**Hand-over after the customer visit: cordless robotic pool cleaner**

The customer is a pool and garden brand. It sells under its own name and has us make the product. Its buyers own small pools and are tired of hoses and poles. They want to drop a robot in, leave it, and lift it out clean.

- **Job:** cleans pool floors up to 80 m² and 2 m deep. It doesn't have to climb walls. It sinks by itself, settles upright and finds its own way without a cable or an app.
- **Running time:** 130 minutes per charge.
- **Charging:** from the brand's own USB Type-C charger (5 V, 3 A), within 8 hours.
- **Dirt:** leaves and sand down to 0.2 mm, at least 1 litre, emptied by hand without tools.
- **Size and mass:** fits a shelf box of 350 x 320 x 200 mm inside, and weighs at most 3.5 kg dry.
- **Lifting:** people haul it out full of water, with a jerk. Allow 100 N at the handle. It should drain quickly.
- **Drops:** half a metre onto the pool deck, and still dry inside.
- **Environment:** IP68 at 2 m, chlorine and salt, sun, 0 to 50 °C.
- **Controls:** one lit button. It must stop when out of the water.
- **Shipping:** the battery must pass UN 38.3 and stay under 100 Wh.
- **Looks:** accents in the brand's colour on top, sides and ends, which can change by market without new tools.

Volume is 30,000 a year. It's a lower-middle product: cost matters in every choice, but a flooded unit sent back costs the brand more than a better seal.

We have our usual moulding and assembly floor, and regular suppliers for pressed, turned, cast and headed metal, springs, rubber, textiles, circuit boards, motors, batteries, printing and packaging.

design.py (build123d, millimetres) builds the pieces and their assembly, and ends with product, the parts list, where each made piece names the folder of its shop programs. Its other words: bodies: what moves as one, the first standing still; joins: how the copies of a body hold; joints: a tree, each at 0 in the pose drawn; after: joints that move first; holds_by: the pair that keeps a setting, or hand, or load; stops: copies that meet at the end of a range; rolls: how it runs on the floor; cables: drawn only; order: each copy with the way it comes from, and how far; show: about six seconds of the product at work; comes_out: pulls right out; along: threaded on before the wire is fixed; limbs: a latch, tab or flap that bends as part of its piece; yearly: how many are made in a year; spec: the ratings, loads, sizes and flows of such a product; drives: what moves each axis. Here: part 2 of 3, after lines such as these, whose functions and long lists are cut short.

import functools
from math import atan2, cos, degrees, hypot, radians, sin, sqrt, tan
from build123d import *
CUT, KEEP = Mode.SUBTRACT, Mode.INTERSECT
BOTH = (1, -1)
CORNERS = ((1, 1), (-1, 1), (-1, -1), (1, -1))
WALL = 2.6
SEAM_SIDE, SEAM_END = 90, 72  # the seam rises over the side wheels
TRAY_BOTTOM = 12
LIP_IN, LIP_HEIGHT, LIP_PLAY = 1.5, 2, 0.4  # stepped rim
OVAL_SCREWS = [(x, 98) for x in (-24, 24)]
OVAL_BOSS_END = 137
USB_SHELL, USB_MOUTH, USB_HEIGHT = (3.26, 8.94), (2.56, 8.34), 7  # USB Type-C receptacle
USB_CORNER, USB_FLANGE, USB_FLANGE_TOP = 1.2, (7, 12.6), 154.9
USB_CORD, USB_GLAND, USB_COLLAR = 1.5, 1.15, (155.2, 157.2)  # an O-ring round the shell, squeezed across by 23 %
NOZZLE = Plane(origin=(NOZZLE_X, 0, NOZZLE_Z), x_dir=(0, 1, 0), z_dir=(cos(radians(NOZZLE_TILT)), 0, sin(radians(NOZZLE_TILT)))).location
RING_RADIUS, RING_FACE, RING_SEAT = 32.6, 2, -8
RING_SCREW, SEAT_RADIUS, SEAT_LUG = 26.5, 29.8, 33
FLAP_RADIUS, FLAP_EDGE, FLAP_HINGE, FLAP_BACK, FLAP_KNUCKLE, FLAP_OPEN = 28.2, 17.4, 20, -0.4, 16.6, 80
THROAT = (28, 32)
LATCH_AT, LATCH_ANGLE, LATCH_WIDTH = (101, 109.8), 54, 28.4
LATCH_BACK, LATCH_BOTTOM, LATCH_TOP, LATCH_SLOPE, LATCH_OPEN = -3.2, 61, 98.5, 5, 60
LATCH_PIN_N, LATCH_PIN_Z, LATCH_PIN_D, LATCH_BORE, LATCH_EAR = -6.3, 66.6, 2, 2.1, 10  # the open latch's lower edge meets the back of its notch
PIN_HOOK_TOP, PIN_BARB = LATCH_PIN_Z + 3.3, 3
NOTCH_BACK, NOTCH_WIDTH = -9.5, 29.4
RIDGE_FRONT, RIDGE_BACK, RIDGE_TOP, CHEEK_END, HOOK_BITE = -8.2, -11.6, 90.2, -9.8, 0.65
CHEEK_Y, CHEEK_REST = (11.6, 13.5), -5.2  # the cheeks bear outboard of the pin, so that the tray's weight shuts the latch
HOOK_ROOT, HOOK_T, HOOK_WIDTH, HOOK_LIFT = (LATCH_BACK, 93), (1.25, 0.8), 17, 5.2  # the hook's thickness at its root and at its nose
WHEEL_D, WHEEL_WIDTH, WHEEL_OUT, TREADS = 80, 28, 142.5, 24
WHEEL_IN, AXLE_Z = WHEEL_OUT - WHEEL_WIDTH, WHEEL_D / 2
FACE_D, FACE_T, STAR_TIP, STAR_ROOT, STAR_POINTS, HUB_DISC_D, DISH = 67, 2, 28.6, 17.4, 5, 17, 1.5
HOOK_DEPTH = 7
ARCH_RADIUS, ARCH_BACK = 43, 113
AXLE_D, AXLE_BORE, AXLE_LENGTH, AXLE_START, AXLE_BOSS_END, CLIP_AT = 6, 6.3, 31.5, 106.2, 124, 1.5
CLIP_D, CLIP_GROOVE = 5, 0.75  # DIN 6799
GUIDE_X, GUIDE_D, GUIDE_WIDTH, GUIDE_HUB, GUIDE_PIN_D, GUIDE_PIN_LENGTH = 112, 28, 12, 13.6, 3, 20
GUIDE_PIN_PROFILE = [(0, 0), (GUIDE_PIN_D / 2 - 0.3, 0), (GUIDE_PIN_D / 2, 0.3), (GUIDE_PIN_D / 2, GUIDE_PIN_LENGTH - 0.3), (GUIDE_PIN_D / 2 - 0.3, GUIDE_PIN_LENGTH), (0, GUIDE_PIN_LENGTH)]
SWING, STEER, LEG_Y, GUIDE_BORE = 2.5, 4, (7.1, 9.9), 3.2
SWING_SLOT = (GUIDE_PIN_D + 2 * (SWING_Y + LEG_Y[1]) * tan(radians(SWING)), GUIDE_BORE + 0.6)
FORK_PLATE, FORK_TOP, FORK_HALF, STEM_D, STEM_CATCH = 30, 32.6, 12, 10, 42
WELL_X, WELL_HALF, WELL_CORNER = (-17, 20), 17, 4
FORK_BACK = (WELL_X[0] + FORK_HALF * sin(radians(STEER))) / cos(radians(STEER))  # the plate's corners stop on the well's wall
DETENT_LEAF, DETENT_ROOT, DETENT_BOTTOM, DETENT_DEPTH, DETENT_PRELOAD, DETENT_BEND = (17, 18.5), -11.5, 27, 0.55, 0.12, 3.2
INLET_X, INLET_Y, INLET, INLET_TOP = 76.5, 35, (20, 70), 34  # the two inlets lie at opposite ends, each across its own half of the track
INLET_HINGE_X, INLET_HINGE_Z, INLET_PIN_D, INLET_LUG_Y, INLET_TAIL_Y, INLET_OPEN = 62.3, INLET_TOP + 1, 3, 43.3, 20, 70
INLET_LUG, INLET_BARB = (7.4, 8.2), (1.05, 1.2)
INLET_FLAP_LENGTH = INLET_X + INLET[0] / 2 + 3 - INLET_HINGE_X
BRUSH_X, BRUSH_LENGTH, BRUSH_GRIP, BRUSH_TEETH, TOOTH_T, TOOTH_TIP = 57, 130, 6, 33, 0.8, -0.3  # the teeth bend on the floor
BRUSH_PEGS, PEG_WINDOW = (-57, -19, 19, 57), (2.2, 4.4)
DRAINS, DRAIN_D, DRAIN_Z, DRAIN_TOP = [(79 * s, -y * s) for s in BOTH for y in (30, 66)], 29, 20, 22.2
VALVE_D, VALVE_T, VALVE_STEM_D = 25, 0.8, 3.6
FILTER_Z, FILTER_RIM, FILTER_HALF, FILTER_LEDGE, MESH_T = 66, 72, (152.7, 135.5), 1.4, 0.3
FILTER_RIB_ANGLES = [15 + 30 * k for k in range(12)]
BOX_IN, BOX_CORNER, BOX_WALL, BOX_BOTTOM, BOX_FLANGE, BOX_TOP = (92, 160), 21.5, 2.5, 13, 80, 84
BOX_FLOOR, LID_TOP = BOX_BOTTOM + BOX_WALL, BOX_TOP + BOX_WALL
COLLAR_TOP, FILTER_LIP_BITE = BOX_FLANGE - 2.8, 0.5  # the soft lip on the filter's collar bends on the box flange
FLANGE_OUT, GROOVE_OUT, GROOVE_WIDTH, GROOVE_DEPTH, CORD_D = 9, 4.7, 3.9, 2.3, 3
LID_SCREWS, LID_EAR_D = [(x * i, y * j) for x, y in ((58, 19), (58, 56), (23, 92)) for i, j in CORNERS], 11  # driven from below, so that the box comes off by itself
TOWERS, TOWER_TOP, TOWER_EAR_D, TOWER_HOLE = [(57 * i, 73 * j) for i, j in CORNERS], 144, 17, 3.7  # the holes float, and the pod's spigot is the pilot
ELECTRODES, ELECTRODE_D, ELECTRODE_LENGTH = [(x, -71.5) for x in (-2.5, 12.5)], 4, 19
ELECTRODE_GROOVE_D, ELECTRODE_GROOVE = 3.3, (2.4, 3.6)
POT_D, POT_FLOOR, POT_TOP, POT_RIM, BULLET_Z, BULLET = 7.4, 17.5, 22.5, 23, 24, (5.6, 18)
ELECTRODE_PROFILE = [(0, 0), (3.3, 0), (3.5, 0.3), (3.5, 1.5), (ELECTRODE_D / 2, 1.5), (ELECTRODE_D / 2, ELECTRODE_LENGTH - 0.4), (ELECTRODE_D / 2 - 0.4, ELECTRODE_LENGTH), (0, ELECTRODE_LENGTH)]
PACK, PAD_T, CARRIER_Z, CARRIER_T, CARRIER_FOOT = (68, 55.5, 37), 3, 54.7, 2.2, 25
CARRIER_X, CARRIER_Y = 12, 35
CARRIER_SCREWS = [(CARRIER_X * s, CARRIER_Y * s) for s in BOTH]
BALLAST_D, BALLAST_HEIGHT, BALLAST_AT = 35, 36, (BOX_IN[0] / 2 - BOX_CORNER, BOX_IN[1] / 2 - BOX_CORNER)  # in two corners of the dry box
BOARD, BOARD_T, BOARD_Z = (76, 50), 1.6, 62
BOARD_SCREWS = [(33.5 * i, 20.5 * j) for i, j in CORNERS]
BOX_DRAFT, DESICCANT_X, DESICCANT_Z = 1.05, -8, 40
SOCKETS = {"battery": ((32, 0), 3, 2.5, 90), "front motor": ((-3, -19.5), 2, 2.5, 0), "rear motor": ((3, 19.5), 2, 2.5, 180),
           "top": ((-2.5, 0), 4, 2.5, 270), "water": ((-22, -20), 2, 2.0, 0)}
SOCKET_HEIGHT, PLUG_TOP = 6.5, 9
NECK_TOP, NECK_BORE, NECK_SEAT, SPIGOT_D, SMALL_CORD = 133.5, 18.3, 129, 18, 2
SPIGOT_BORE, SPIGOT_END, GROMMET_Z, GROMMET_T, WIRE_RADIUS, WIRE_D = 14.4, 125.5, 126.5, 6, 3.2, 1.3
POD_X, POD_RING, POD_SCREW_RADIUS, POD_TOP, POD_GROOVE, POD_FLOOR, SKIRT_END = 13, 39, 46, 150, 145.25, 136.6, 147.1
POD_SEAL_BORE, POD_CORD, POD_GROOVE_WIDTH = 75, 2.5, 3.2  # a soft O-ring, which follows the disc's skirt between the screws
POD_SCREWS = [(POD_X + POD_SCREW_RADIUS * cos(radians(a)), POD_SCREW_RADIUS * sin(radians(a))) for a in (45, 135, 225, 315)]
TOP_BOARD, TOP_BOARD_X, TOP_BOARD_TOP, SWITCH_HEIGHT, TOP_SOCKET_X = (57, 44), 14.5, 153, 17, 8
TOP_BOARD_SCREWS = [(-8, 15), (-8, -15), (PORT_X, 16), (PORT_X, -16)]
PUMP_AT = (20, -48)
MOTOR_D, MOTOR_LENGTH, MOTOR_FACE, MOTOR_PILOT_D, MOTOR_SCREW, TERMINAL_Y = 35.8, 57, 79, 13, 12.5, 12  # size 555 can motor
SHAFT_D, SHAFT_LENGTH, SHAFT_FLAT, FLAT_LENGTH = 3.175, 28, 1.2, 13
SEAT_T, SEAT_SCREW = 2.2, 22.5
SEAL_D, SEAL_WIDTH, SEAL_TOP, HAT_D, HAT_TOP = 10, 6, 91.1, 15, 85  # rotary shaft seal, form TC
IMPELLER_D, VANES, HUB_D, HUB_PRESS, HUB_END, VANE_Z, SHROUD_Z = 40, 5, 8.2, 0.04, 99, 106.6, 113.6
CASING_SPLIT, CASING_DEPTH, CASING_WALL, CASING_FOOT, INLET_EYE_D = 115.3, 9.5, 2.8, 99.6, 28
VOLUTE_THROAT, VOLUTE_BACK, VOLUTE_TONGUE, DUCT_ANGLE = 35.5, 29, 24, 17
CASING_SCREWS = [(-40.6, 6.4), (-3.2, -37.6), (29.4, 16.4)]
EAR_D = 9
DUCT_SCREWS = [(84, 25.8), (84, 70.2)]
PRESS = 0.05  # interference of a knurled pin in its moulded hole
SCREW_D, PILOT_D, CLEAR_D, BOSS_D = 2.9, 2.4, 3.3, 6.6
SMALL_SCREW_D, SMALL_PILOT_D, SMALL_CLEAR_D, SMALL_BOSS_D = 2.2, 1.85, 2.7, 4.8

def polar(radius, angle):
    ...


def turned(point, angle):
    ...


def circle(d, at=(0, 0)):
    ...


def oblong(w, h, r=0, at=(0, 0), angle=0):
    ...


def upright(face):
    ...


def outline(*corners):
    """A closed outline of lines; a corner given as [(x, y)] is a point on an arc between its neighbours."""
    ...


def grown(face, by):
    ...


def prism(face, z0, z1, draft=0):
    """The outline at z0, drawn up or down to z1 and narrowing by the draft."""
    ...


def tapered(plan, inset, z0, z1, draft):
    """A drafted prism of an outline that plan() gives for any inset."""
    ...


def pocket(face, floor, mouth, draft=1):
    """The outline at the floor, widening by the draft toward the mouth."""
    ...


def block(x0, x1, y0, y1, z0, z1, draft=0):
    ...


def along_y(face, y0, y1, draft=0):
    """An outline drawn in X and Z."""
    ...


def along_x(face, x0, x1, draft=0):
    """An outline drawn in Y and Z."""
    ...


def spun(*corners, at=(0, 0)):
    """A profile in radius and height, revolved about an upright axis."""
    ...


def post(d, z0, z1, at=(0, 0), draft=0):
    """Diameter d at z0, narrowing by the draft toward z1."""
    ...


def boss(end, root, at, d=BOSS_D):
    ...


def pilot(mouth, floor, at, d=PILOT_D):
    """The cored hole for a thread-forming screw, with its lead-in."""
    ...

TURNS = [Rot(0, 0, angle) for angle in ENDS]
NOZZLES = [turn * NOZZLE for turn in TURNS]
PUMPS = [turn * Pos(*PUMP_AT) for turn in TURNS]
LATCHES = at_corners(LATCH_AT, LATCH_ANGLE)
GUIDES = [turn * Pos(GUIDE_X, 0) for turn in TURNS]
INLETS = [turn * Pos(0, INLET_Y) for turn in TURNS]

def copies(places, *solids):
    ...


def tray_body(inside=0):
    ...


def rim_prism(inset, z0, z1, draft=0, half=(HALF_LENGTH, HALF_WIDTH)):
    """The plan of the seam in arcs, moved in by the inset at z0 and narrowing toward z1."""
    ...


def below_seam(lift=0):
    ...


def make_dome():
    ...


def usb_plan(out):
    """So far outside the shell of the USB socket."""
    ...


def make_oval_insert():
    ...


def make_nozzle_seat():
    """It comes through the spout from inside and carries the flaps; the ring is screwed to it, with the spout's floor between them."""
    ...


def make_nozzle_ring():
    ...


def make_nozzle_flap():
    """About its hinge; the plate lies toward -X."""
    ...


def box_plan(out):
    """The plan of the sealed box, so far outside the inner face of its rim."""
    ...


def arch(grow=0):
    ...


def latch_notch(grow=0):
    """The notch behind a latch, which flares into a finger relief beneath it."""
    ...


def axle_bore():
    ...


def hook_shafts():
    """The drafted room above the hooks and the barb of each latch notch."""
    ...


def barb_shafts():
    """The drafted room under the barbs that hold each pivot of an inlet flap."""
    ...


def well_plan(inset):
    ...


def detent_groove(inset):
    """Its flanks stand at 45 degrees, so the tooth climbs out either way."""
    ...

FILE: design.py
def make_tray():
    side = NOTCH_WIDTH / 2
    with BuildPart() as room:
        add(tray_body(WALL))
        wheel_well = along_y(arch(WALL + 0.6), 150, ARCH_BACK - 5, 1) & along_x(outline((ARCH_BACK - WALL - 0.7, 0), (160, 0), (160, 100), (ARCH_BACK - WALL + 1, 100)), -60, 60)
        add(copies(TURNS, wheel_well) + copies(GUIDES, tapered(well_plan, -WALL, FORK_TOP + WALL, 0, -1)), mode=CUT)
        add(copies(LATCHES, latch_notch(WALL)), mode=CUT)
        # The filter's rim lies on a ledge all round
        add(block(-170, 170, -150, 150, 0, FILTER_Z) - filter_plan(FILTER_LEDGE, FILTER_Z, 0, 0.5), mode=CUT)
    with BuildPart() as fittings:  # collar, chimneys, brush holders, lugs, bosses and ribs
        add(pocket(box_plan(BOX_WALL + 3.2), FILTER_Z, TRAY_BOTTOM + 1, 1.05))
        add(copies(TURNS, prism(oblong(6.4, BRUSH_LENGTH + 4.2, 1, (BRUSH_X, 0)), TRAY_BOTTOM + 1, TRAY_BOTTOM + BRUSH_GRIP + 2.2, 1), post(STEM_D + 4.6, STEM_CATCH, FORK_TOP + 1, (GUIDE_X, 0), -1)))
        add(copies(INLETS, pocket(oblong(INLET[0] + 4.2, INLET[1] + 4.2, 5, (INLET_X, 0)), INLET_TOP, TRAY_BOTTOM + 1, 0.7),
                   *[prism(oblong(*INLET_LUG, 0, (INLET_HINGE_X, s * INLET_LUG_Y)), TRAY_BOTTOM + 1, INLET_HINGE_Z + 3.2, 0.6) for s in BOTH],
                   *[block(INLET_HINGE_X - 1.3, INLET_X - INLET[0] / 2 - 1, s * INLET_TAIL_Y - 1.1, s * INLET_TAIL_Y + 1.1, TRAY_BOTTOM + 1, INLET_HINGE_Z - 6, 0.6) for s in BOTH]))
        add([post(DRAIN_D + 4.6, DRAIN_TOP, TRAY_BOTTOM + 1, at, -1) for at in DRAINS])
        add(tray_body(WALL / 2), mode=KEEP)
    with BuildPart() as part:
        add(tray_body())
        add(below_seam(), mode=KEEP)
        add(room.part, mode=CUT)
        with BuildPart(mode=CUT):  # the step of the rim
            add(rim_prism(LIP_IN - LIP_PLAY - 0.1, SEAM_SIDE + 2, SEAM_END - 4, 0.6))
            add(below_seam(-LIP_HEIGHT - 0.3), mode=CUT)
            add(copies(LATCHES, block(-25, 10, -side - WALL - 0.6, side + WALL + 0.6, 50, 100)), mode=CUT)
        add(fittings.part)
        # Wheel arches with their bearings
        add(copies(TURNS, along_y(arch(0.6), 150, ARCH_BACK, 1)), mode=CUT)
        add(copies(TURNS, along_y(circle(AXLE_D + 5.6, (0, AXLE_Z)), ARCH_BACK - 1, AXLE_BOSS_END, 1)))
        gusset = Solid.make_loft([Pos(0, 0, y) * oblong(2 * reach, thick).outer_wire() for y, reach, thick in ((ARCH_BACK - 0.5, 20, 2), (AXLE_BOSS_END - 1, 6.2, 1.6))], ruled=True)
        add(copies(TURNS, *[Pos(0, 0, AXLE_Z) * Rot(-90, 0, a) * gusset for a in (0, 90)]))
        add(copies(TURNS, axle_bore()), mode=CUT)
        # Latch notches; the pin snaps up past a barb into two hooks
        add(copies(LATCHES, latch_notch()), mode=CUT)
        n, z, r = LATCH_PIN_N, LATCH_PIN_Z, LATCH_PIN_D / 2 + 0.1
        hook = outline((NOTCH_BACK - 1, z - 1.4), (n - r, z - 1.4), (n - r, z), [(n, z + r)], (n + r, z), (n + r, z - 1.4), (n + 2.6, z - 1.4), (n + 2.6, PIN_HOOK_TOP), (NOTCH_BACK - 1, PIN_HOOK_TOP))
        barb = outline((NOTCH_BACK - 1, z - 3.4), (n - 1.6, z - 2.6), (n - 0.55, z - 1.3), (n - 0.55, z - 1), (NOTCH_BACK - 1, z - 1))
        add(copies(LATCHES, *[along_y(hook, s * PIN_BARB, s * (LATCH_EAR - 0.3)) for s in BOTH], along_y(barb, -PIN_BARB, PIN_BARB)))
        add(hook_shafts(), mode=CUT)
        # Opening for the sealed box, inlets, brush slots and clips
        add(pocket(box_plan(BOX_WALL + 0.8), FILTER_Z + 1, TRAY_BOTTOM - 1, 1.05), mode=CUT)
        x, z = INLET_BARB
        cradle = outline((-1.62, 0), [(-1.37, -0.86)], (-0.7, -1.46), (-0.6, -7), (0.6, -7), (0.7, -1.46), [(1.37, -0.86)], (1.62, 0), (1.64, z), (2.1, 3.3), (-2.1, 3.3), (-1.64, z))
        throat = outline((-x, z - 1), (x, z - 1), (x, z + 0.4), (2.1, 3.3), (-2.1, 3.3), (-x, z + 0.4))
        clip = Pos(INLET_HINGE_X, 0, INLET_HINGE_Z) * (along_y(throat, -1.5, 1.5) + [along_y(cradle, s * 1.5, s * 4.3) for s in BOTH])
        add(barb_shafts(), mode=CUT)
        add(copies(INLETS, pocket(oblong(*INLET, 3, (INLET_X, 0)), INLET_TOP + 1, TRAY_BOTTOM - 1, 0.7), *[Pos(0, s * INLET_LUG_Y) * clip for s in BOTH]), mode=CUT)
        add(copies(TURNS, prism(oblong(2.6, BRUSH_LENGTH + 0.4, 0, (BRUSH_X, 0)), TRAY_BOTTOM, TRAY_BOTTOM + BRUSH_GRIP + 0.2, 1),
                   *[prism(oblong(*PEG_WINDOW, 0, (BRUSH_X, y)), TRAY_BOTTOM + BRUSH_GRIP, TRAY_BOTTOM + BRUSH_GRIP + 3) for y in BRUSH_PEGS]), mode=CUT)
        # Drains, each a raised seat with four windows
        windows = spun((4, DRAIN_Z), (VALVE_D / 2 - 1.5, DRAIN_Z), (VALVE_D / 2 - 1.5, DRAIN_TOP), (4, DRAIN_TOP)) - [prism(oblong(DRAIN_D, 2, angle=a), DRAIN_Z, DRAIN_TOP) for a in (0, 90)]
        add(copies([Pos(*at) for at in DRAINS], post(DRAIN_D, DRAIN_Z, 0, draft=-1), post(VALVE_STEM_D, DRAIN_Z, DRAIN_TOP), *windows.solids()), mode=CUT)
        # Wells of the guide wheels, each with three detent grooves
        add(copies(GUIDES, tapered(well_plan, 0, FORK_TOP, 0, -1), *[Rot(0, 0, a) * tapered(detent_groove, 0, FORK_TOP, 0, -1) for a in (-STEER, 0, STEER)],
                   spun((0, FORK_TOP), (STEM_D / 2 + 0.9, FORK_TOP), (STEM_D / 2 + 0.15, FORK_TOP + 1), (STEM_D / 2 + 0.15, STEM_CATCH + 1), (0, STEM_CATCH + 1))), mode=CUT)
    return part.part


def make_latch(hand):
    """Outward is +X. Its top edge follows the seam, so there is one for each hand."""
    half, n, z = LATCH_WIDTH / 2, LATCH_PIN_N, LATCH_PIN_Z
    nose, tip, (thick, thin) = RIDGE_BACK - 0.05, RIDGE_TOP + 0.5, HOOK_T
    low, high = HOOK_ROOT[1] - thick / 2, HOOK_ROOT[1] + thick / 2
    with BuildSketch() as hook:  # it springs over the ridge with 1.1 % of strain
        add(outline((-2.5, high + 1.5), (LATCH_BACK, high + 1.5), (LATCH_BACK, high), (nose + 0.35, tip + thin), (nose - 2, tip + thin - 0.3), (nose - 2.4, tip), (nose - 0.9, RIDGE_TOP - HOOK_BITE),
                    (nose - 0.3, RIDGE_TOP - HOOK_BITE), (nose + 0.35, tip), (LATCH_BACK, low), (LATCH_BACK, low - 1.5), (-2.5, low - 1.5)))
        fillet(hook.vertices().sort_by_distance((*HOOK_ROOT, 0))[:2], 0.7)
    with BuildPart() as part:
        add(along_y(outline((LATCH_BACK, LATCH_BOTTOM), (-1.1, LATCH_BOTTOM), [(-0.25, 79)], (-1.7, LATCH_TOP + 2), (LATCH_BACK, LATCH_TOP + 2)), -half, half))
        add(Pos(0, 0, LATCH_TOP) * Rot(hand * LATCH_SLOPE, 0, 0) * block(-20, 20, -20, 20, 0, 10), mode=CUT)
        fillet([e for e in part.edges() if abs(e.center().Y) > half - 0.1 and e.length < 3], 1.3)
        for s in BOTH:
            cheek = outline((-3, RIDGE_TOP - 0.04), (CHEEK_END + 0.5, RIDGE_TOP + 0.07), (CHEEK_END, RIDGE_TOP + 0.4), (CHEEK_END, RIDGE_TOP + 1.6), (-3, LATCH_TOP - 3.2))
            ear = outline((-2.5, z - 4.6), (n - 0.9, z - 2.65), [(n - 2.8, z)], (n - 0.9, z + 2.65), (-2.5, z + 4))
            for web, y0, y1 in ((cheek, *CHEEK_Y), (ear, LATCH_EAR - 0.1, half - 1.2)):
                add(along_y(web, s * y0, s * y1) & along_x(oblong(y1 - y0, 80, at=(s * (y0 + y1) / 2, 80)), -2.4, -12, 1))
        add(along_y(upright(hook.face()), -HOOK_WIDTH / 2, HOOK_WIDTH / 2))
        add(along_y(circle(LATCH_BORE, (n, z)), -half, half), mode=CUT)  # the walls of the notch keep the pin in
    return part.part


def make_left_latch():
    return make_latch(1)


def make_right_latch():
    return make_latch(-1)


def star(grow=0):
    corners = []
    for k in range(STAR_POINTS):
        corners += [turned(p, 90 + k * 360 / STAR_POINTS) for p in ((STAR_TIP, -6), (STAR_TIP, 6), polar(STAR_ROOT, 180 / STAR_POINTS))]
    with BuildSketch() as sketch:
        with BuildLine():
            Polyline(*map(tuple, corners), close=True)
        make_face()
        fillet(sketch.vertices(), 4.2)
    return grown(upright(sketch.face()), grow) if grow else upright(sketch.face())


HOOK_TURNS = [Rot(0, 0, 90 + (k + 0.5) * 360 / STAR_POINTS) for k in range(STAR_POINTS)]


def hook_sector(angle=0):
    return Rot(0, 0, angle) * block(FACE_D / 2 - 4, FACE_D / 2 + 3, -2.9, 2.9, 0, -HOOK_DEPTH - 3, 3)


def make_side_wheel():
    """The outer face is at the top."""
    r, top, mid, seat = WHEEL_D / 2, WHEEL_WIDTH, WHEEL_WIDTH / 2, WHEEL_WIDTH - FACE_T
    rim, hub_end = FACE_D / 2 + 0.15, AXLE_BOSS_END + 0.4 - WHEEL_IN
    with BuildPart() as part:
        add(spun((r - 3.7, 0), (r - 1.2, 0), (r - 0.25, 1), (r, mid), (r - 0.25, top - 3.2), [(r - 1.2, top - 0.95)], (r - 3.4, top), (rim + 0.35, top), (rim + 0.3, seat), (0, seat), (0, seat - 2), (r - 4, seat - 2)))
        add(prism(star(), seat - 2, top))
        add(spun((0, top + 1), (STAR_TIP - 5, top + 1), (STAR_TIP - 5, top), (HUB_DISC_D / 2, top - DISH), (0, top - DISH)), mode=CUT)
        add(spun((0, top - DISH - 2), (HUB_DISC_D / 2, top - DISH - 2), (STAR_ROOT, seat - 2), (0, seat - 2)))
        add(post(HUB_DISC_D - 0.6, top - DISH, top - DISH + 0.5, draft=30))
        # Two staggered rows of tread notches
        for edge, end, shift in ((top + 1, mid + 1.5, 0), (-1, mid - 1.5, 0.5)):
            add([Rot(0, 0, (k + shift) * 360 / TREADS) * block(r - 2.1, r + 2, -2.3, 2.3, edge, end, 1) for k in range(TREADS)], mode=CUT)
        # Hub, spokes and the catches of the face
        add([boss(hub_end, top - DISH - 1, (0, 0), AXLE_D + 5), *[Rot(0, 0, 90 + k * 360 / STAR_POINTS) * block(4, r - 3, -0.8, 0.8, seat - 1.8, hub_end + 2, 0.6) for k in range(STAR_POINTS)]])
        add(copies(HOOK_TURNS, *[block(rim, r - 3, s * 1, s * 2.4, seat - 1.8, seat - HOOK_DEPTH, 0.6) for s in BOTH]))
        add(copies(HOOK_TURNS, block(rim - 2.6, rim + 1, -3.2, 3.2, seat, seat - 2.1) & Rot(0, 0, 180) * post(2 * rim, 0, top)), mode=CUT)
        add(spun((0, hub_end), (AXLE_D / 2 + 0.4, hub_end), (AXLE_D / 2 - 0.05, hub_end + 0.6), (AXLE_D / 2 - 0.05, AXLE_START + AXLE_LENGTH - WHEEL_IN), (0, AXLE_START + AXLE_LENGTH - WHEEL_IN)), mode=CUT)
    return part.part


def make_wheel_face():
    r, low = FACE_D / 2, -HOOK_DEPTH - 0.1
    with BuildPart() as part:
        add(post(FACE_D, 0, FACE_T, draft=3))
        add(prism(star(0.2), 0, FACE_T), mode=CUT)
        hooks = spun((r - 1.4, 0), (r, 0), (r + 0.1, low), (r + 0.7, low), (r + 0.7, low - 0.5), (r - 0.4, low - 2), (r - 1.05, low - 2))
        add(copies(HOOK_TURNS, Rot(0, 0, 180) * (hooks & hook_sector(180))))
    return part.part


def make_axle():
    r = AXLE_D / 2
    with BuildPart() as part:  # the groove takes a DIN 6799 clip, size 5
        add(spun((0, 0), (r - 0.5, 0), (r, 0.5), (r, CLIP_AT), (CLIP_D / 2, CLIP_AT), (CLIP_D / 2, CLIP_AT + CLIP_GROOVE), (r, CLIP_AT + CLIP_GROOVE), (r, AXLE_LENGTH - 0.5), (r - 0.5, AXLE_LENGTH), (0, AXLE_LENGTH)))
    return part.part


def barb_windows(top=STEM_CATCH + 0.2):
    """The openings in a fork's plate under the barbs of its stem."""
    return [block(s * 3, s * (STEM_D / 2 + 2.2), -3.1, 3.1, FORK_PLATE, top, 3) for s in BOTH]


def axle_holes():
    """The round hole of one leg and the slot of the other."""
    return [circle(GUIDE_BORE, (0, GUIDE_D / 2)), oblong(*SWING_SLOT, GUIDE_PIN_D / 2, (0, (GUIDE_D + GUIDE_BORE - SWING_SLOT[1]) / 2))]


def make_guide_fork():
    r, axle, (inner, outer) = STEM_D / 2, GUIDE_D / 2, LEG_Y
    with BuildPart() as part:
        # The plate, with a leaf along its front edge whose tooth presses into a groove of the well, and a pad at the back that bears against it
        (near, far), front, root = DETENT_LEAF, DETENT_LEAF[0] - 2.5, DETENT_ROOT
        tip = WELL_X[1] + DETENT_DEPTH + DETENT_PRELOAD
        leaf = [(10, root - 3.8), (far - 2.3, root - 3.8), (far, root - 1.5), (far, far - tip), (tip - 0.2, -0.2), (tip - 0.2, 0.2), (far, tip - far), (near, tip - far),
                (near, root), [((near + front) / 2, root - (near - front) / 2)], (front, root)]
        add(prism(outline((FORK_BACK, FORK_HALF), (FORK_BACK, 2), [(WELL_X[0], 0)], (FORK_BACK, -2), (FORK_BACK, -FORK_HALF), (6, -FORK_HALF), *leaf, (front, FORK_HALF)), FORK_PLATE, FORK_TOP))
        add(prism(outline(*leaf, (front - 2, root)), FORK_PLATE, DETENT_BOTTOM, 1))
        # Split stem with two barbs
        top = STEM_CATCH + 3.6
        add(post(STEM_D, FORK_TOP, top, draft=0.5))
        add(spun((0, STEM_CATCH + 0.2), (r + 0.7, STEM_CATCH + 0.2), (r + 0.7, STEM_CATCH + 0.8), (r - 0.5, top), (0, top)) & block(-10, 10, -2.4, 2.4, 0, 60))
        add([post(STEM_D - 3.4, top, FORK_TOP, draft=0.7), block(-1.3, 1.3, -7, 7, top, FORK_TOP + 1.5, 0.7)], mode=CUT)
        add([window - post(STEM_D, 0, 60) for window in barb_windows(FORK_TOP)], mode=CUT)
        slant = (FORK_PLATE - axle) * tan(radians(0.6))
        for s, hole in zip(BOTH, axle_holes()):
            leg = outline((-8, FORK_PLATE), (-4.9, axle - 1.2), [(0, axle - 5.1)], (4.9, axle - 1.2), (8, FORK_PLATE))
            add(along_y(leg, s * 5, s * 12) & block(-12, 12, s * (inner - slant), s * (outer + slant), FORK_PLATE, 5, 0.6))
            add(along_y(hole, 0, s * 12), mode=CUT)
    return part.part


def make_guide_pin():  # knurled in the middle
    with BuildPart() as part:
        add(spun(*GUIDE_PIN_PROFILE))
    return part.part


def make_guide_wheel():
    r, h, hub, bore = GUIDE_D / 2, GUIDE_WIDTH / 2, GUIDE_HUB / 2, (GUIDE_PIN_D - PRESS) / 2
    half = [(bore, hub - 0.4), (bore + 0.4, hub), (bore + 2, hub), (bore + 2.2, 1.1), (r - 2.6, 1.1), (r - 2.4, h), (r - 1, h), (r - 0.3, h - 0.8)]
    with BuildPart() as part:
        add(spun(*half, (r, 0), *[(x, -z) for x, z in half[::-1]]))
    return part.part


def make_inlet_flap():  # about its hinge
    length, half = INLET_FLAP_LENGTH, INLET_LUG_Y - INLET_LUG[1] / 2 - 0.2
    with BuildPart() as part:
        add([prism(oblong(length, 2 * half, 1, (length / 2, 0)), -1, 1), along_y(circle(INLET_PIN_D), -INLET_LUG_Y - 3, INLET_LUG_Y + 3)])
        add([block(-7.5, 0, s * INLET_TAIL_Y - 4, s * INLET_TAIL_Y + 4, -1, 1) for s in BOTH])
    return part.part


def make_brush():
    half = BRUSH_LENGTH / 2
    pitch = (BRUSH_LENGTH - 2) / (BRUSH_TEETH - 1)
    with BuildPart() as part:
        add(along_y(outline((-1.4, TRAY_BOTTOM + BRUSH_GRIP), (1.4, TRAY_BOTTOM + BRUSH_GRIP), (1.4, TRAY_BOTTOM), (2.4, TRAY_BOTTOM), (2.4, TRAY_BOTTOM - 1.8),
                            (-2.4, TRAY_BOTTOM - 1.8), (-2.4, TRAY_BOTTOM), (-1.4, TRAY_BOTTOM)), -half, half))
        tooth = along_x(outline((-1, TRAY_BOTTOM - 1), (1, TRAY_BOTTOM - 1), (0.6, TOOTH_TIP), (-0.6, TOOTH_TIP)), -TOOTH_T / 2, TOOTH_T / 2)
        add([Pos(0, 1 - half + k * pitch) * tooth for k in range(BRUSH_TEETH)])
        # Barbed pegs, pulled through the roof of the slot
        neck, z = PEG_WINDOW[1] / 2 - 0.1, TRAY_BOTTOM + BRUSH_GRIP + 2.2
        side = [(neck, z - 3), (neck, z), (neck + 0.8, z), (neck + 0.8, z + 0.6), (1.2, z + 4)]
        add([Pos(0, y) * along_x(outline(*side, *[(-u, v) for u, v in side[::-1]]), -0.9, 0.9) for y in BRUSH_PEGS])
    return part.part


def make_drain_valve():
    """An umbrella under its seat: suction holds it shut, and the water's weight opens it when the robot is lifted out."""
    r, neck = VALVE_STEM_D / 2, DRAIN_TOP + MESH_T - DRAIN_Z
    with BuildPart() as part:
        add(spun((0, -1.6), (r + 0.5, -1.6), (r + 2, -VALVE_T), (VALVE_D / 2, -VALVE_T), (VALVE_D / 2, 0), (r, 0), (r, neck), (r + 0.5, neck), (r + 0.5, neck + 0.6), (1, neck + 3), (0.9, neck + 8), (0, neck + 8)))
    return part.part


def make_drain_mesh():
    with BuildPart() as part:
        Cylinder(DRAIN_D / 2 + 1, MESH_T, align=(Align.CENTER, Align.CENTER, Align.MIN))
        Hole(VALVE_STEM_D / 2)
    return part.part


def filter_plan(inset, z0, z1, draft=0):
    """The room inside the tray at the filter's level, less the wheel wells and the latch notches."""
    slant = abs(z1 - z0) * tan(radians(draft))
    well = oblong(76.4 + 2 * (inset + slant), 80, 1.5 + inset + slant, (0, ARCH_BACK - WALL - inset - slant + 40))
    notch = oblong(40, NOTCH_WIDTH + 2 * (WALL + 0.5 + inset + slant), 0.7 + inset + slant, (NOTCH_BACK - WALL - 0.4 - inset - slant + 20, 0))
    with BuildPart() as part:
        add(rim_prism(inset, z0, z1, draft, FILTER_HALF))
        add(copies(TURNS, prism(well, z1, z0, draft)) + copies(LATCHES, prism(notch, z1, z0, draft)), mode=CUT)
    return part.part


def make_filter_mesh():
    with BuildPart() as part:
        add(filter_plan(2.2, FILTER_Z, FILTER_Z + MESH_T))
        add(prism(box_plan(BOX_WALL + 3.2), FILTER_Z - 1, FILTER_Z + 1), mode=CUT)
    return part.part


def make_filter_frame():
    band, rib = FILTER_Z + 2, FILTER_Z + 4.6
    with BuildPart() as ribs:
        add(spun((117, FILTER_Z), (119.4, FILTER_Z), (119.2, rib), (117.2, rib)))
        add([Rot(0, 0, a) * block(20, 160, -1.2, 1.2, FILTER_Z, rib, 2.5) for a in FILTER_RIB_ANGLES])
        add(filter_plan(1, FILTER_Z, rib), mode=KEEP)
    with BuildPart() as part:
        add(filter_plan(0, FILTER_Z, FILTER_RIM, 1.5))
        add([filter_plan(1.9, FILTER_RIM, band, 1.5), filter_plan(5.2, band, FILTER_Z)], mode=CUT)
        add([ribs.part, prism(box_plan(BOX_WALL + 6.2), FILTER_Z, band), prism(box_plan(BOX_WALL + 3), FILTER_Z, COLLAR_TOP, 0.7)])
        add(prism(box_plan(BOX_WALL + 0.9), FILTER_Z, BOX_FLANGE, 0.7), mode=CUT)
        add(make_filter_mesh(), mode=CUT)
    return part.part


def make_filter_lip(bent=FILTER_LIP_BITE):
    """Drawn unbent and cut off at the flange that it bends on; with bent=0 it has the free height for its mould."""
    foot, tip = COLLAR_TOP, BOX_FLANGE + FILTER_LIP_BITE - bent
    with BuildPart() as part:
        add(prism(box_plan(BOX_WALL + 2.8), foot, foot + 0.8) - prism(box_plan(BOX_WALL + 1), foot, foot + 0.8))
        add(tapered(lambda by: box_plan(BOX_WALL + 2.7 - by), 0, foot + 0.4, tip, 25) - tapered(lambda by: box_plan(BOX_WALL + 2.1 - by), 0, foot + 0.4, tip, 22))
    return part.part


# The sealed drive unit


def make_electrode():
    with BuildPart() as part:
        add(spun(*ELECTRODE_PROFILE))
        add(post(ELECTRODE_D + 1, *ELECTRODE_GROOVE) - post(ELECTRODE_GROOVE_D, *ELECTRODE_GROOVE), mode=CUT)  # keys and seals it in the moulding
    return part.part


def electrodes():
    return [Pos(x, y, BOX_BOTTOM) * make_electrode() for x, y in ELECTRODES]

def make_potting():
    """Soft polyurethane, poured into the well round an electrode; it bonds to the steel and to the box."""
    with BuildPart() as part:
        add(post(POT_D, POT_FLOOR, POT_TOP, draft=-1) - post(ELECTRODE_D, POT_FLOOR, POT_TOP))
    return part.part


def make_ballast():
    """It is bedded in elastic adhesive on the floor of the box."""
    with BuildPart() as part:
        Cylinder(BALLAST_D / 2, BALLAST_HEIGHT, align=(Align.CENTER, Align.CENTER, Align.MIN))
    return part.part


def flange_plan(out, *ears):
    with BuildSketch() as sketch:
        add(box_plan(out))
        for points, d in ears:
            with Locations(*points):
                Circle(d / 2)
    return upright(sketch.face())


def make_box():
    with BuildPart() as part:
        add(prism(box_plan(BOX_WALL), BOX_FLANGE, BOX_BOTTOM, 1))
        fillet(part.edges().group_by(Axis.Z)[0], 4)
        add([prism(box_plan(FLANGE_OUT), BOX_TOP, BOX_FLANGE, 1), *[post(LID_EAR_D, BOX_TOP, BOX_FLANGE, at, 1) for at in LID_SCREWS]])
        with BuildPart(mode=CUT) as room:
            add(prism(box_plan(0), BOX_TOP, BOX_FLOOR, BOX_DRAFT))
            fillet(room.edges().group_by(Axis.Z)[0], 1.5)
        add(prism(box_plan(GROOVE_OUT + GROOVE_WIDTH / 2), BOX_TOP, BOX_TOP - GROOVE_DEPTH) - prism(box_plan(GROOVE_OUT - GROOVE_WIDTH / 2), BOX_TOP, BOX_FLANGE), mode=CUT)
        add([post(CLEAR_D, BOX_TOP, BOX_FLANGE, at) for at in LID_SCREWS], mode=CUT)
        # Cradle of the battery, bosses of its carrier, and ribs against the water's pressure
        x, y = PACK[0] / 2 + 0.3, PACK[1] / 2 + 0.3
        add([block(i * x, i * 46, j * 16 - 0.9, j * 16 + 0.9, BOX_FLOOR - 1, BOX_FLOOR + 14, 0.6) for i, j in CORNERS])
        add(copies(TURNS, block(-6, 6, y, y + 1.8, BOX_FLOOR - 1, BOX_FLOOR + 2.5, 0.6), block(-42, -31, -y - 1.8, -y, BOX_FLOOR - 1, BOX_FLOOR + 14, 0.6)))
        add([block(i * 41.5, i * 46.7, j * 16 - 1.2, j * 16 + 1.2, BOX_FLOOR - 0.3, BOX_FLANGE, 0.5) for i, j in CORNERS])
        add([boss(CARRIER_FOOT, BOX_FLOOR - 1, at) for at in CARRIER_SCREWS] + [boss(POT_RIM, BOX_FLOOR - 1, at, POT_D + 2.8) for at in ELECTRODES])
        add([pilot(CARRIER_FOOT, BOX_FLOOR, at) for at in CARRIER_SCREWS] + [post(POT_D, POT_FLOOR, POT_RIM, at, -1) for at in ELECTRODES] + electrodes(), mode=CUT)
        # Nests of the ballast: a curved wall, and two ribs in the corner
        r, top = BALLAST_D / 2 + 0.2, BOX_FLOOR + 22
        curve = spun((r, BOX_FLOOR), (r + 1.9, BOX_FLOOR), (r + 1.6, top), (r + 0.6, top), (r + 0.2, top - 1)) & block(-25, 0.5, -25, 0.5, BOX_FLOOR, top, 1)
        ribs = [Rot(0, 0, a) * block(r, BOX_CORNER - 0.2, -0.9, 0.9, BOX_FLOOR, top, 0.6) for a in (15, 75)]
        add(copies([turn * Pos(*BALLAST_AT) for turn in TURNS], curve, *ribs))
    return part.part


def make_box_seal():
    with BuildPart() as part:
        sweep(Plane.XZ.location * circle(CORD_D, (BOX_IN[0] / 2 + GROOVE_OUT, 0)), box_plan(GROOVE_OUT).outer_wire())
    return part.part


def make_lid():
    seats = [(0, s * SEAT_SCREW) for s in BOTH]
    with BuildPart() as part:
        add(prism(flange_plan(FLANGE_OUT, (LID_SCREWS, LID_EAR_D), (TOWERS, TOWER_EAR_D)), BOX_TOP, LID_TOP))
        add(prism(box_plan(-0.3), BOX_TOP, BOX_TOP - 2, 5) - prism(box_plan(-2), BOX_TOP, BOX_TOP - 2))
        # A rib over the seal keeps the rim flat; each screw's boss is tied to it
        add(prism(box_plan(4.5), LID_TOP, LID_TOP + 6, 1) - pocket(box_plan(2.5), LID_TOP, LID_TOP + 7))
        for x, y in LID_SCREWS:
            facing = 90 * round(degrees(atan2(y, x)) / 90)
            add([boss(BOX_TOP + 11.5, LID_TOP, (x, y)), Pos(x, y) * Rot(0, 0, facing) * block(-8.5, -2, -0.9, 0.9, LID_TOP, LID_TOP + 5.5, 1)])
        add([pilot(BOX_TOP, BOX_TOP + 9.8, at) for at in LID_SCREWS], mode=CUT)
        # Towers that carry the unit from the dome
        add([spun((0, LID_TOP), (7.7, LID_TOP), (6.2, TOWER_TOP), (0, TOWER_TOP), at=at) for at in TOWERS])
        add([spun((0, BOX_TOP), (5.5, BOX_TOP), (4, TOWER_TOP - 2.5), (TOWER_HOLE / 2, TOWER_TOP - 2.5), (TOWER_HOLE / 2, TOWER_TOP), (0, TOWER_TOP), at=at) for at in TOWERS], mode=CUT)
        # Neck, with the seat of its O-ring
        r, seat = NECK_BORE / 2, SPIGOT_D / 2 + 0.78 * SMALL_CORD
        add(spun((0, LID_TOP), (12.9, LID_TOP), (12.4, NECK_TOP), (0, NECK_TOP)))
        add(spun((0, BOX_TOP), (r + 0.8, BOX_TOP), (r, NECK_SEAT - 2), (r, NECK_SEAT), (seat, NECK_SEAT), (seat, NECK_TOP - 0.8), (seat + 0.5, NECK_TOP), (0, NECK_TOP)), mode=CUT)
        # For each pump: the pocket of the shaft seal, and bosses for the motor seat and the casing
        r, hat, step = SEAL_D / 2, HAT_D / 2 + 0.05, HAT_TOP + 0.3
        add(copies(PUMPS, spun((0, LID_TOP), (hat + 2.2, LID_TOP), (hat + 2.1, step + 2.2), (r + 2.3, step + 2.2), (r + 2.1, SEAL_TOP + 2), (0, SEAL_TOP + 2)),
                   *[boss(BOX_TOP + 11.2, LID_TOP, at) for at in seats], *[boss(CASING_FOOT, LID_TOP, at) for at in CASING_SCREWS]))
        add(copies(PUMPS, spun((0, BOX_TOP), (hat + 0.4, BOX_TOP), (hat, BOX_TOP + 0.4), (hat, step), (r + 0.3, step), (r, step + 0.6), (r, SEAL_TOP), (2.2, SEAL_TOP), (2.2, SEAL_TOP + 2), (0, SEAL_TOP + 2)),
                   *[pilot(BOX_TOP, BOX_TOP + 9, at) for at in seats], *[pilot(CASING_FOOT, LID_TOP, at) for at in CASING_SCREWS]), mode=CUT)
        # Crossed ribs that keep the ballast in its nests if the robot is dropped
        add(copies(TURNS, *[prism(oblong(10, 1.8, 0, BALLAST_AT, a), BOX_TOP, BOX_FLOOR + BALLAST_HEIGHT + 0.6, 0.6) for a in (45, 135)]))
        # Stiffening ribs
        add(copies(TURNS, block(12, 53, 9, 10.8, LID_TOP, LID_TOP + 5, 1), block(12, 53, -10.8, -9, LID_TOP, LID_TOP + 5, 1), block(-6.8, -5, -86, -11, LID_TOP, LID_TOP + 5, 1),
                   block(-32, -30.2, -84, -10, LID_TOP, LID_TOP + 5, 1)))
    return part.part


def make_motor_seat():
    top, hat, r = BOX_TOP - MOTOR_FACE, HAT_TOP - MOTOR_FACE, MOTOR_PILOT_D / 2 + 0.05
    ears = [(0, s * SEAT_SCREW) for s in BOTH]
    with BuildPart() as part:
        add([post(MOTOR_D, 0, SEAT_T), prism(oblong(9, 2 * SEAT_SCREW + 9, 4.5), 0, SEAT_T)])
        add([boss(top, SEAT_T, at, 7) for at in ears] + [block(-0.9, 0.9, -SEAT_SCREW, SEAT_SCREW, SEAT_T, top - 0.4)])
        add(spun((0, SEAT_T), (r + 2.1, SEAT_T), (r + 2, top - 0.3), (HAT_D / 2 - 0.05, top - 0.3), (HAT_D / 2 - 0.05, hat - 0.3), (HAT_D / 2 - 0.35, hat), (0, hat)))
        add(spun((0, 0), (r + 0.4, 0), (r, 0.4), (r, 3.3), (2.3, 3.3), (2.3, hat), (0, hat)), mode=CUT)
        add([post(CLEAR_D, 0, top, at) for at in ears] + [post(3.4, 0, top, (s * MOTOR_SCREW, 0)) for s in BOTH], mode=CUT)
    return part.part


def make_impeller():
    """Backward-curved vanes under a shroud; it turns clockwise seen from above. At 3000 rpm it takes 0.037 N m and moves about 63 litres a minute."""
    r, end, top, bore = IMPELLER_D / 2, MOTOR_FACE + SHAFT_LENGTH, SHROUD_Z + 2.2, SHAFT_D / 2 - HUB_PRESS
    def vane(inset):
        with BuildSketch() as sketch:
            SlotArc(Edge.make_three_point_arc(polar(10, 0), polar(13.8, 44), polar(r - 1.2, 88)), 2.1 - 2 * inset)
        return upright(sketch.face())
    with BuildPart() as part:
        add([post(IMPELLER_D, SHROUD_Z, top), boss(HUB_END, SHROUD_Z, (0, 0), HUB_D)])
        add([Rot(0, 0, k * 360 / VANES) * tapered(vane, 0, SHROUD_Z, VANE_Z, 0.8) for k in range(VANES)])
        add(post(HUB_D - 4, top, end + 2.6, draft=1), mode=CUT)
        # The D-shaped bore is pressed on the motor's shaft up to its floor; the pump's suction pulls the same way
        add(post(2 * bore, HUB_END, end) - block(SHAFT_FLAT - HUB_PRESS, 3, -3, 3, HUB_END, end), mode=CUT)
        add(spun((0, HUB_END), (bore + 0.4, HUB_END), (SHAFT_FLAT - 0.3, HUB_END + 1.2), (0, HUB_END + 1.2)), mode=CUT)
    return part.part


def volute_plan():
    """The water's way from the impeller to the nozzle, in plan."""
    y, half = -PUMP_AT[1], THROAT[0] / 2 + 0.3
    throat, back, tongue = polar(VOLUTE_THROAT, 90 + DUCT_ANGLE), polar(VOLUTE_BACK, 270 + DUCT_ANGLE), polar(VOLUTE_TONGUE + 0.3, 68)
    with BuildSketch() as sketch:
        with BuildLine():
            ThreePointArc(throat, polar(sqrt(VOLUTE_THROAT * VOLUTE_BACK), 180 + DUCT_ANGLE), back)
            ThreePointArc(back, polar(sqrt(VOLUTE_BACK * VOLUTE_TONGUE), DUCT_ANGLE), tongue)
            Polyline(tongue, (tongue[0] + 0.4, tongue[1] + 1.2), (70, y - half), (130, y - half), (130, y + half), (throat[0] + (y + half - throat[1]) / tan(radians(DUCT_ANGLE)), y + half), throat)
        make_face()
    return upright(sketch.face())


def casing_body(out, side, past=0):
    """One half of the volute and its duct, so far outside the water's way."""
    low, high = CASING_DEPTH + out, THROAT[1] / 2 + out
    with BuildSketch() as sketch:
        add(grown(volute_plan(), out) if out else volute_plan())
        if out:  # the crotch behind the tongue
            fillet(sketch.vertices().sort_by_distance((15, 22, 0))[0], 1.3)
    plan = upright(sketch.face())
    profile = outline(*[(x, CASING_SPLIT + side * z) for x, z in ((-60, -2), (140, -2), (140, high), (100, high), (45, low), (-60, low))])
    return prism(plan, CASING_SPLIT - side * past, CASING_SPLIT + side * 20, 1) & along_y(profile, -60, 90)


def beyond_duct():
    """The duct ends square to the nozzle, just behind the flaps' seat."""
    return Pos(-PUMP_AT[0], -PUMP_AT[1]) * NOZZLE * block(-40, 40, -40, 40, RING_SEAT - WALL - 0.5, 50)


def make_casing(side):
    def level(z):
        return CASING_SPLIT + side * z
    with BuildPart() as part:
        add(casing_body(CASING_WALL, side))
        ears = [(at, degrees(atan2(-at[1], -at[0]))) for at in CASING_SCREWS] + list(zip(DUCT_SCREWS, (90, -90)))
        add([Pos(*at) * Rot(0, 0, angle) * prism(oblong(EAR_D + 7, EAR_D, EAR_D, (3.5, 0)), CASING_SPLIT, level(2.5)) for at, angle in ears])
        if side < 0:  # legs, bosses and the lip that locates the cover
            add([boss(CASING_FOOT, CASING_SPLIT, at, 7) for at in CASING_SCREWS] + [boss(level(10.5), CASING_SPLIT, at) for at in DUCT_SCREWS])
            add(prism(grown(volute_plan(), 1.4), CASING_SPLIT, CASING_SPLIT + 1.2))
            add([post(CLEAR_D, level(-1), CASING_FOOT, at, -0.5) for at in CASING_SCREWS] + [pilot(CASING_SPLIT, level(8.6), at) for at in DUCT_SCREWS], mode=CUT)
            floor = level(CASING_DEPTH)
            add(spun((0, floor + 1), (INLET_EYE_D / 2, floor + 1), (INLET_EYE_D / 2, floor - 1), (INLET_EYE_D / 2 + 1.9, floor - 2.9), (0, floor - 2.9)), mode=CUT)
        else:
            add([prism(grown(volute_plan(), 1.5), CASING_SPLIT, level(1.4)), *[post(CLEAR_D, CASING_SPLIT, level(3), at) for at in CASING_SCREWS + DUCT_SCREWS]], mode=CUT)
        add(casing_body(0, side, 1.5), mode=CUT)
        add(beyond_duct(), mode=CUT)
    return part.part


def make_lower_casing():
    return make_casing(-1)


def make_upper_casing():
    return make_casing(1)


def make_pod():
    r, under, spigot, bore, half = POD_RING, POD_FLOOR - 2.2, SPIGOT_D / 2, SPIGOT_BORE / 2, POD_GROOVE_WIDTH / 2
    with BuildPart() as part:
        add(spun((0, under), (r - 1.5, under), (r - 1.3, POD_GROOVE - 2), (r + 3.3, POD_GROOVE - 2), (r + 3.4, POD_TOP), (0, POD_TOP), at=(POD_X, 0)))
        add([post(BOSS_D + 2.6, POD_TOP, POD_TOP - 2.4, at) for at in POD_SCREWS])
        add(spun((0, under), (spigot + 1.3, under), (spigot + 1.25, NECK_SEAT + 2.8), (spigot + 0.02, NECK_SEAT + 2.8), (spigot - 0.05, NECK_SEAT - 2.5), (spigot - 0.6, SPIGOT_END), (0, SPIGOT_END)))
        add([spun((0, POD_FLOOR), (r - 3.7, POD_FLOOR), (r - 3.3, POD_TOP), (0, POD_TOP), at=(POD_X, 0)),
             spun((0, POD_FLOOR), (bore + 0.7, POD_FLOOR), (bore + 0.09, POD_FLOOR - 1), (bore, GROMMET_Z), (bore - 0.35, GROMMET_Z), (bore - 0.35, SPIGOT_END), (0, SPIGOT_END)),
             spun((r - half, POD_GROOVE), (r + half, POD_GROOVE), (r + half + 0.1, POD_TOP), (r - half - 0.1, POD_TOP), at=(POD_X, 0)),
             *[post(CLEAR_D, POD_TOP, POD_TOP - 3, at) for at in POD_SCREWS]], mode=CUT)
    return part.part


def make_carrier():
    """It holds the battery down and carries the main board."""
    top = CARRIER_Z + CARRIER_T
    with BuildPart() as part:
        add([prism(oblong(*BOARD, 4), CARRIER_Z, top), *copies(TURNS, prism(oblong(15, 27, 7.4, (CARRIER_X, CARRIER_Y - 6)), CARRIER_Z, top))])
        add([post(11.8, CARRIER_Z, CARRIER_FOOT, at, 1) for at in CARRIER_SCREWS] + [boss(BOARD_Z, top, at, SMALL_BOSS_D) for at in BOARD_SCREWS])
        add([post(7.9, top, CARRIER_FOOT + 2.2, at, 1) for at in CARRIER_SCREWS] + [post(CLEAR_D, CARRIER_FOOT, top, at) for at in CARRIER_SCREWS], mode=CUT)
        add([pilot(BOARD_Z, CARRIER_Z + 1.2, at, SMALL_PILOT_D) for at in BOARD_SCREWS], mode=CUT)
    return part.part


def make_battery_pad():
    with BuildPart() as part:
        add(prism(oblong(PACK[0] - 8, PACK[1] - 16, 3), 0, PAD_T))
    return part.part


def make_main_board():
    with BuildPart() as part:
        add(prism(oblong(*BOARD, 2), 0, BOARD_T))
        add([post(SMALL_CLEAR_D, 0, BOARD_T, at) for at in BOARD_SCREWS], mode=CUT)
    return part.part


def make_top_board():
    with BuildPart() as part:
        add(prism(oblong(*TOP_BOARD, 4, (TOP_BOARD_X, 0)), 0, BOARD_T))
        add([post(SMALL_CLEAR_D, 0, BOARD_T, at) for at in TOP_BOARD_SCREWS], mode=CUT)
    return part.part


# Bought parts


def make_motor():
    r, back = MOTOR_D / 2, -MOTOR_LENGTH
    with BuildPart() as part:
        add(spun((0, 3), (MOTOR_PILOT_D / 2, 3), (MOTOR_PILOT_D / 2, 0), (r - 1, 0), (r, -1), (r, back), (MOTOR_PILOT_D / 2, back), (MOTOR_PILOT_D / 2, back - 3), (0, back - 3)))
        add([block(-2, 2, s * TERMINAL_Y - 0.25, s * TERMINAL_Y + 0.25, back, back - 4.5) for s in BOTH])
        add([post(SHAFT_D + 0.06, 3, back - 1), post(24, -8, back + 12), *[post(3, 0, -5, (s * MOTOR_SCREW, 0)) for s in BOTH]], mode=CUT)
    return part.part


def make_rotor():
    r = SHAFT_D / 2
    with BuildPart() as part:
        add([spun((0, -MOTOR_LENGTH), (r, -MOTOR_LENGTH), (r, SHAFT_LENGTH - 0.3), (r - 0.3, SHAFT_LENGTH), (0, SHAFT_LENGTH)), post(23, -8.2, -MOTOR_LENGTH + 12.2)])
        add(block(SHAFT_FLAT, 3, -3, 3, SHAFT_LENGTH - FLAT_LENGTH, SHAFT_LENGTH), mode=CUT)
    return part.part


def make_shaft_seal():
    """Open toward the water: a rubber-covered case, a dust lip, and a thin main lip under its garter spring."""
    r, lip = SEAL_D / 2 + 0.08, SHAFT_D / 2 - 0.15
    with BuildPart() as part:
        add(spun((2, 0), (r - 0.3, 0), (r, 0.3), (r, SEAL_WIDTH - 0.6), (r - 0.3, SEAL_WIDTH), (4, SEAL_WIDTH), (4, 1.4), (2.8, 1.4), (2.6, 3.6), [(3.2, 4.3)], (2.6, 5), (2.1, 5.2),
                 (lip, 4.3), (2, 3.2), (2, 1), (lip + 0.1, 0.4)))
    return part.part


def make_usb_seal():
    with BuildPart() as part:
        sweep(Plane.XZ.location * circle(USB_CORD, ((USB_SHELL[0] + USB_GLAND) / 2, 0)), usb_plan(USB_GLAND / 2).outer_wire())
    return part.part


def make_grommet():
    """It seals the four wires in the spigot, so that a leak at the button or the port stays out of the battery's room."""
    r = SPIGOT_BORE / 2
    ribs = [point for z in (0.5, 2.5, 4.5) for point in ((r - 0.5, z - 0.3), (r + 0.6, z + 0.4), (r + 0.6, z + 0.6), (r - 0.5, z + 1.3))]
    with BuildPart() as part:
        add(spun((0, 0), (r - 0.5, 0), *ribs, (r - 0.5, GROMMET_T), (0, GROMMET_T)))
        add([post(WIRE_D, 0, GROMMET_T, polar(WIRE_RADIUS, 45 + 90 * k)) for k in range(4)], mode=CUT)
    return part.part


def make_bullet():
    (d, length), grip, depth = BULLET, ELECTRODE_D / 2 - 0.05, BOX_BOTTOM + ELECTRODE_LENGTH - BULLET_Z
    with BuildPart() as part:
        add(spun((0, 0), (d / 2, 0), (d / 2, length - 6), (1.6, length - 4), (1.6, length), (0, length)))
        add(spun((0, 0), (ELECTRODE_D / 2 + 0.3, 0), (grip, 0.5), (grip, depth), (0, depth)), mode=CUT)
    return part.part


def make_battery():
    """Six 18650 cells in a sleeve."""
    with BuildPart() as part:
        add(along_x(oblong(PACK[1], PACK[2], 9, (0, PACK[2] / 2)), -PACK[0] / 2, PACK[0] / 2))
    return part.part


def make_desiccant():
    with BuildPart() as part:
        add(prism(oblong(26, 20, 3), 0, 7))
        fillet(part.edges().group_by(Axis.Z)[-1], 2.5)
    return part.part


def plug_body(ways, pitch, z0, z1, grip=0):
    length, width = (ways + 0.3) * pitch + grip, 1.6 * pitch + grip
    return prism(oblong(length, width), z0, z1) + block(-0.5, 0.5, -width / 2 - 0.4, 0, z0, z1)


def make_socket(ways, pitch):
    with BuildPart() as part:
        add(prism(oblong((ways + 1) * pitch, 2.3 * pitch), 0, SOCKET_HEIGHT))
        add(plug_body(ways, pitch, 1.5, SOCKET_HEIGHT), mode=CUT)
    return part.part


def make_plug(ways, pitch):
    with BuildPart() as part:
        add([plug_body(ways, pitch, 1.5, PLUG_TOP, 0.04), prism(oblong((ways + 0.9) * pitch, 1.6 * pitch + 0.04), PLUG_TOP - 1, PLUG_TOP)])
    return part.part


def make_usb_socket():
    flange = USB_FLANGE_TOP - TOP_BOARD_TOP
    with BuildPart() as part:
        add([prism(usb_plan(0), 0, USB_HEIGHT), prism(oblong(*USB_FLANGE, 2.5), flange - 1, flange)])
        add(prism(oblong(*USB_MOUTH, 1.1), 0.8, USB_HEIGHT), mode=CUT)
        add(block(-0.35, 0.35, -3.35, 3.35, 0.8, USB_HEIGHT - 1.5))
    return part.part


def make_switch():
    with BuildPart() as part:
        add([block(-3, 3, -3, 3, 0, 3.5), post(3.5, 3.5, SWITCH_HEIGHT, draft=1)])
    return part.part


def make_tapping_screw(d, length):
    head, height = 0.95 * d, 0.83 * d
    with BuildPart() as part:
        add(spun((0, -length), (0.1 * d, -length), (d / 2, 0.8 * d - length), (d / 2, 0), (head, 0), (head, 0.58 * height), (0.65 * head, height), (0, height)))
        add([prism(oblong(d, 0.25 * d, angle=a), height, 0.4 * height) for a in (0, 90)], mode=CUT)
    return part.part


def make_motor_screw():
    with BuildPart() as part:
        add(spun((0, -6), (1.15, -6), (1.5, -5.64), (1.5, 0), (2.8, 0), (2.8, 1.1), (1.6, 2.4), (0, 2.4)))
        add([prism(oblong(3, 0.7, angle=a), 2.4, 1) for a in (0, 90)], mode=CUT)
    return part.part


def make_dowel(d, length):
    with BuildPart() as part:
        add(spun((0, 0), (0.4 * d, 0), (d / 2, 0.1 * d), (d / 2, length - 0.1 * d), (0.4 * d, length), (0, length)))
    return part.part


def make_clip():
    with BuildPart() as part:
        add(post(11, 0, 0.7))
        add([post(5, 0, 0.7), prism(outline((0, 2.1), (2, 2.1), (6, 3), (6, -3), (2, -2.1), (0, -2.1)), 0, 0.7)], mode=CUT)
    return part.part


def make_o_ring(bore, cord):
    with BuildPart() as part:
        Torus((bore + cord) / 2, cord / 2)
    return part.part


# Places of the copies

FLIP = Rot(180, 0, 0)
SIDES = [turn * Rot(0, 0, 180) * Pos(0, 0, AXLE_Z) * Rot(-90, 0, 0) * Rot(0, 0, 180) for turn in TURNS]  # +Z points out along the axle
FLAPS = [nozzle * turn * Pos(FLAP_HINGE, 0, FLAP_BACK) for nozzle in NOZZLES for turn in TURNS]
ON_BOARD = {name: Pos(*at, BOARD_Z + BOARD_T) * Rot(0, 0, turn) for name, (at, _, _, turn) in SOCKETS.items()}
UNDER_TOP_BOARD = Pos(TOP_SOCKET_X, 0, TOP_BOARD_TOP - BOARD_T) * Rot(0, 0, 90) * FLIP
ON_END_WALL = Pos(DESICCANT_X, BOX_IN[1] / 2 - (BOX_TOP - DESICCANT_Z) * tan(radians(BOX_DRAFT)), DESICCANT_Z) * Rot(90 - BOX_DRAFT, 0, 0)


def down(z, points, places=(Pos(),)):
    return [place * Pos(*at, z) for place in places for at in points]


def up(z, points, places=(Pos(),)):
    return [place * FLIP for place in down(z, points, places)]


if __name__ == "__main__":
    screw, middle_screw, long_screw = (make_tapping_screw(SCREW_D, length) for length in (9.5, 13, 25))
    small_screw = make_tapping_screw(SMALL_SCREW_D, 6.5)
    left_latch, right_latch, latch_pin = make_left_latch(), make_right_latch(), make_dowel(LATCH_PIN_D, 28)
    wheel, wheel_face, axle, clip = make_side_wheel(), make_wheel_face(), make_axle(), make_clip()
    fork, guide_wheel, guide_pin = make_guide_fork(), make_guide_wheel(), make_guide_pin()
    inlet_flap, brush, ballast, drain_mesh, drain_valve = make_inlet_flap(), make_brush(), make_ballast(), make_drain_mesh(), make_drain_valve()
    oval, nozzle_seat, ring, flap = make_oval_insert(), make_nozzle_seat(), make_nozzle_ring(), make_nozzle_flap()
    motor, rotor, seat, shaft_seal, motor_screw = make_motor(), make_rotor(), make_motor_seat(), make_shaft_seal(), make_motor_screw()
    impeller, lower_casing, upper_casing, electrode, potting, bullet = make_impeller(), make_lower_casing(), make_upper_casing(), make_electrode(), make_potting(), make_bullet()
    motor_socket, motor_plug, signal_socket, signal_plug = make_socket(2, 2.5), make_plug(2, 2.5), make_socket(4, 2.5), make_plug(4, 2.5)
    assembly = Compound(children=[
        Pos() * make_tray(),  # Tray-1
        *[turn * Pos(BRUSH_X, 0) * brush for turn in TURNS],  # Brush strip
        *[place * drain_mesh for place in down(DRAIN_TOP, DRAINS)],  # Drain mesh
        *[place * drain_valve for place in down(DRAIN_Z, DRAINS)],  # Drain valve
        *[inlet * Pos(INLET_HINGE_X, 0, INLET_HINGE_Z) * inlet_flap for inlet in INLETS],  # Inlet flap
        *[side * Pos(0, 0, WHEEL_IN) * wheel for side in SIDES],  # Side wheel
        *[side * Pos(0, 0, WHEEL_OUT - FACE_T) * wheel_face for side in SIDES],  # Wheel face
        *[side * Pos(0, 0, AXLE_START) * axle for side in SIDES],  # Axle pin
        *[side * Pos(0, 0, AXLE_START + CLIP_AT + 0.02) * Rot(0, 0, -90) * clip for side in SIDES],  # Axle clip
        *[guide * fork for guide in GUIDES],  # Guide fork
        *[guide * Pos(0, 0, GUIDE_D / 2) * Rot(90, 0, 0) * guide_wheel for guide in GUIDES],  # Guide wheel
        *[guide * Pos(0, GUIDE_PIN_LENGTH / 2, GUIDE_D / 2) * Rot(90, 0, 0) * guide_pin for guide in GUIDES],  # Guide pin
        *[place * left_latch for place in LATCHES[::2]],  # Left latch
        *[place * right_latch for place in LATCHES[1::2]],  # Right latch
        *[place * Pos(LATCH_PIN_N, 14, LATCH_PIN_Z) * Rot(90, 0, 0) * latch_pin for place in LATCHES],  # Latch pin
        Pos() * make_filter_frame(),  # Filter frame-1
        Pos() * make_filter_mesh(),  # Filter mesh-1
        Pos() * make_filter_lip(),  # Filter lip-1
        Pos() * make_dome(),  # Dome-1
        *[turn * oval for turn in TURNS],  # Oval insert
        *[place * screw for place in up(OVAL_BOSS_END - WALL, OVAL_SCREWS, TURNS)],  # Insert screw
        *[nozzle * nozzle_seat for nozzle in NOZZLES],  # Nozzle seat
        *[nozzle * ring for nozzle in NOZZLES],  # Nozzle ring
        *[place * flap for place in FLAPS],  # Nozzle flap
        *[place * screw for place in up(RING_SEAT - WALL, [(s * RING_SCREW, 0) for s in BOTH], NOZZLES)],  # Ring screw
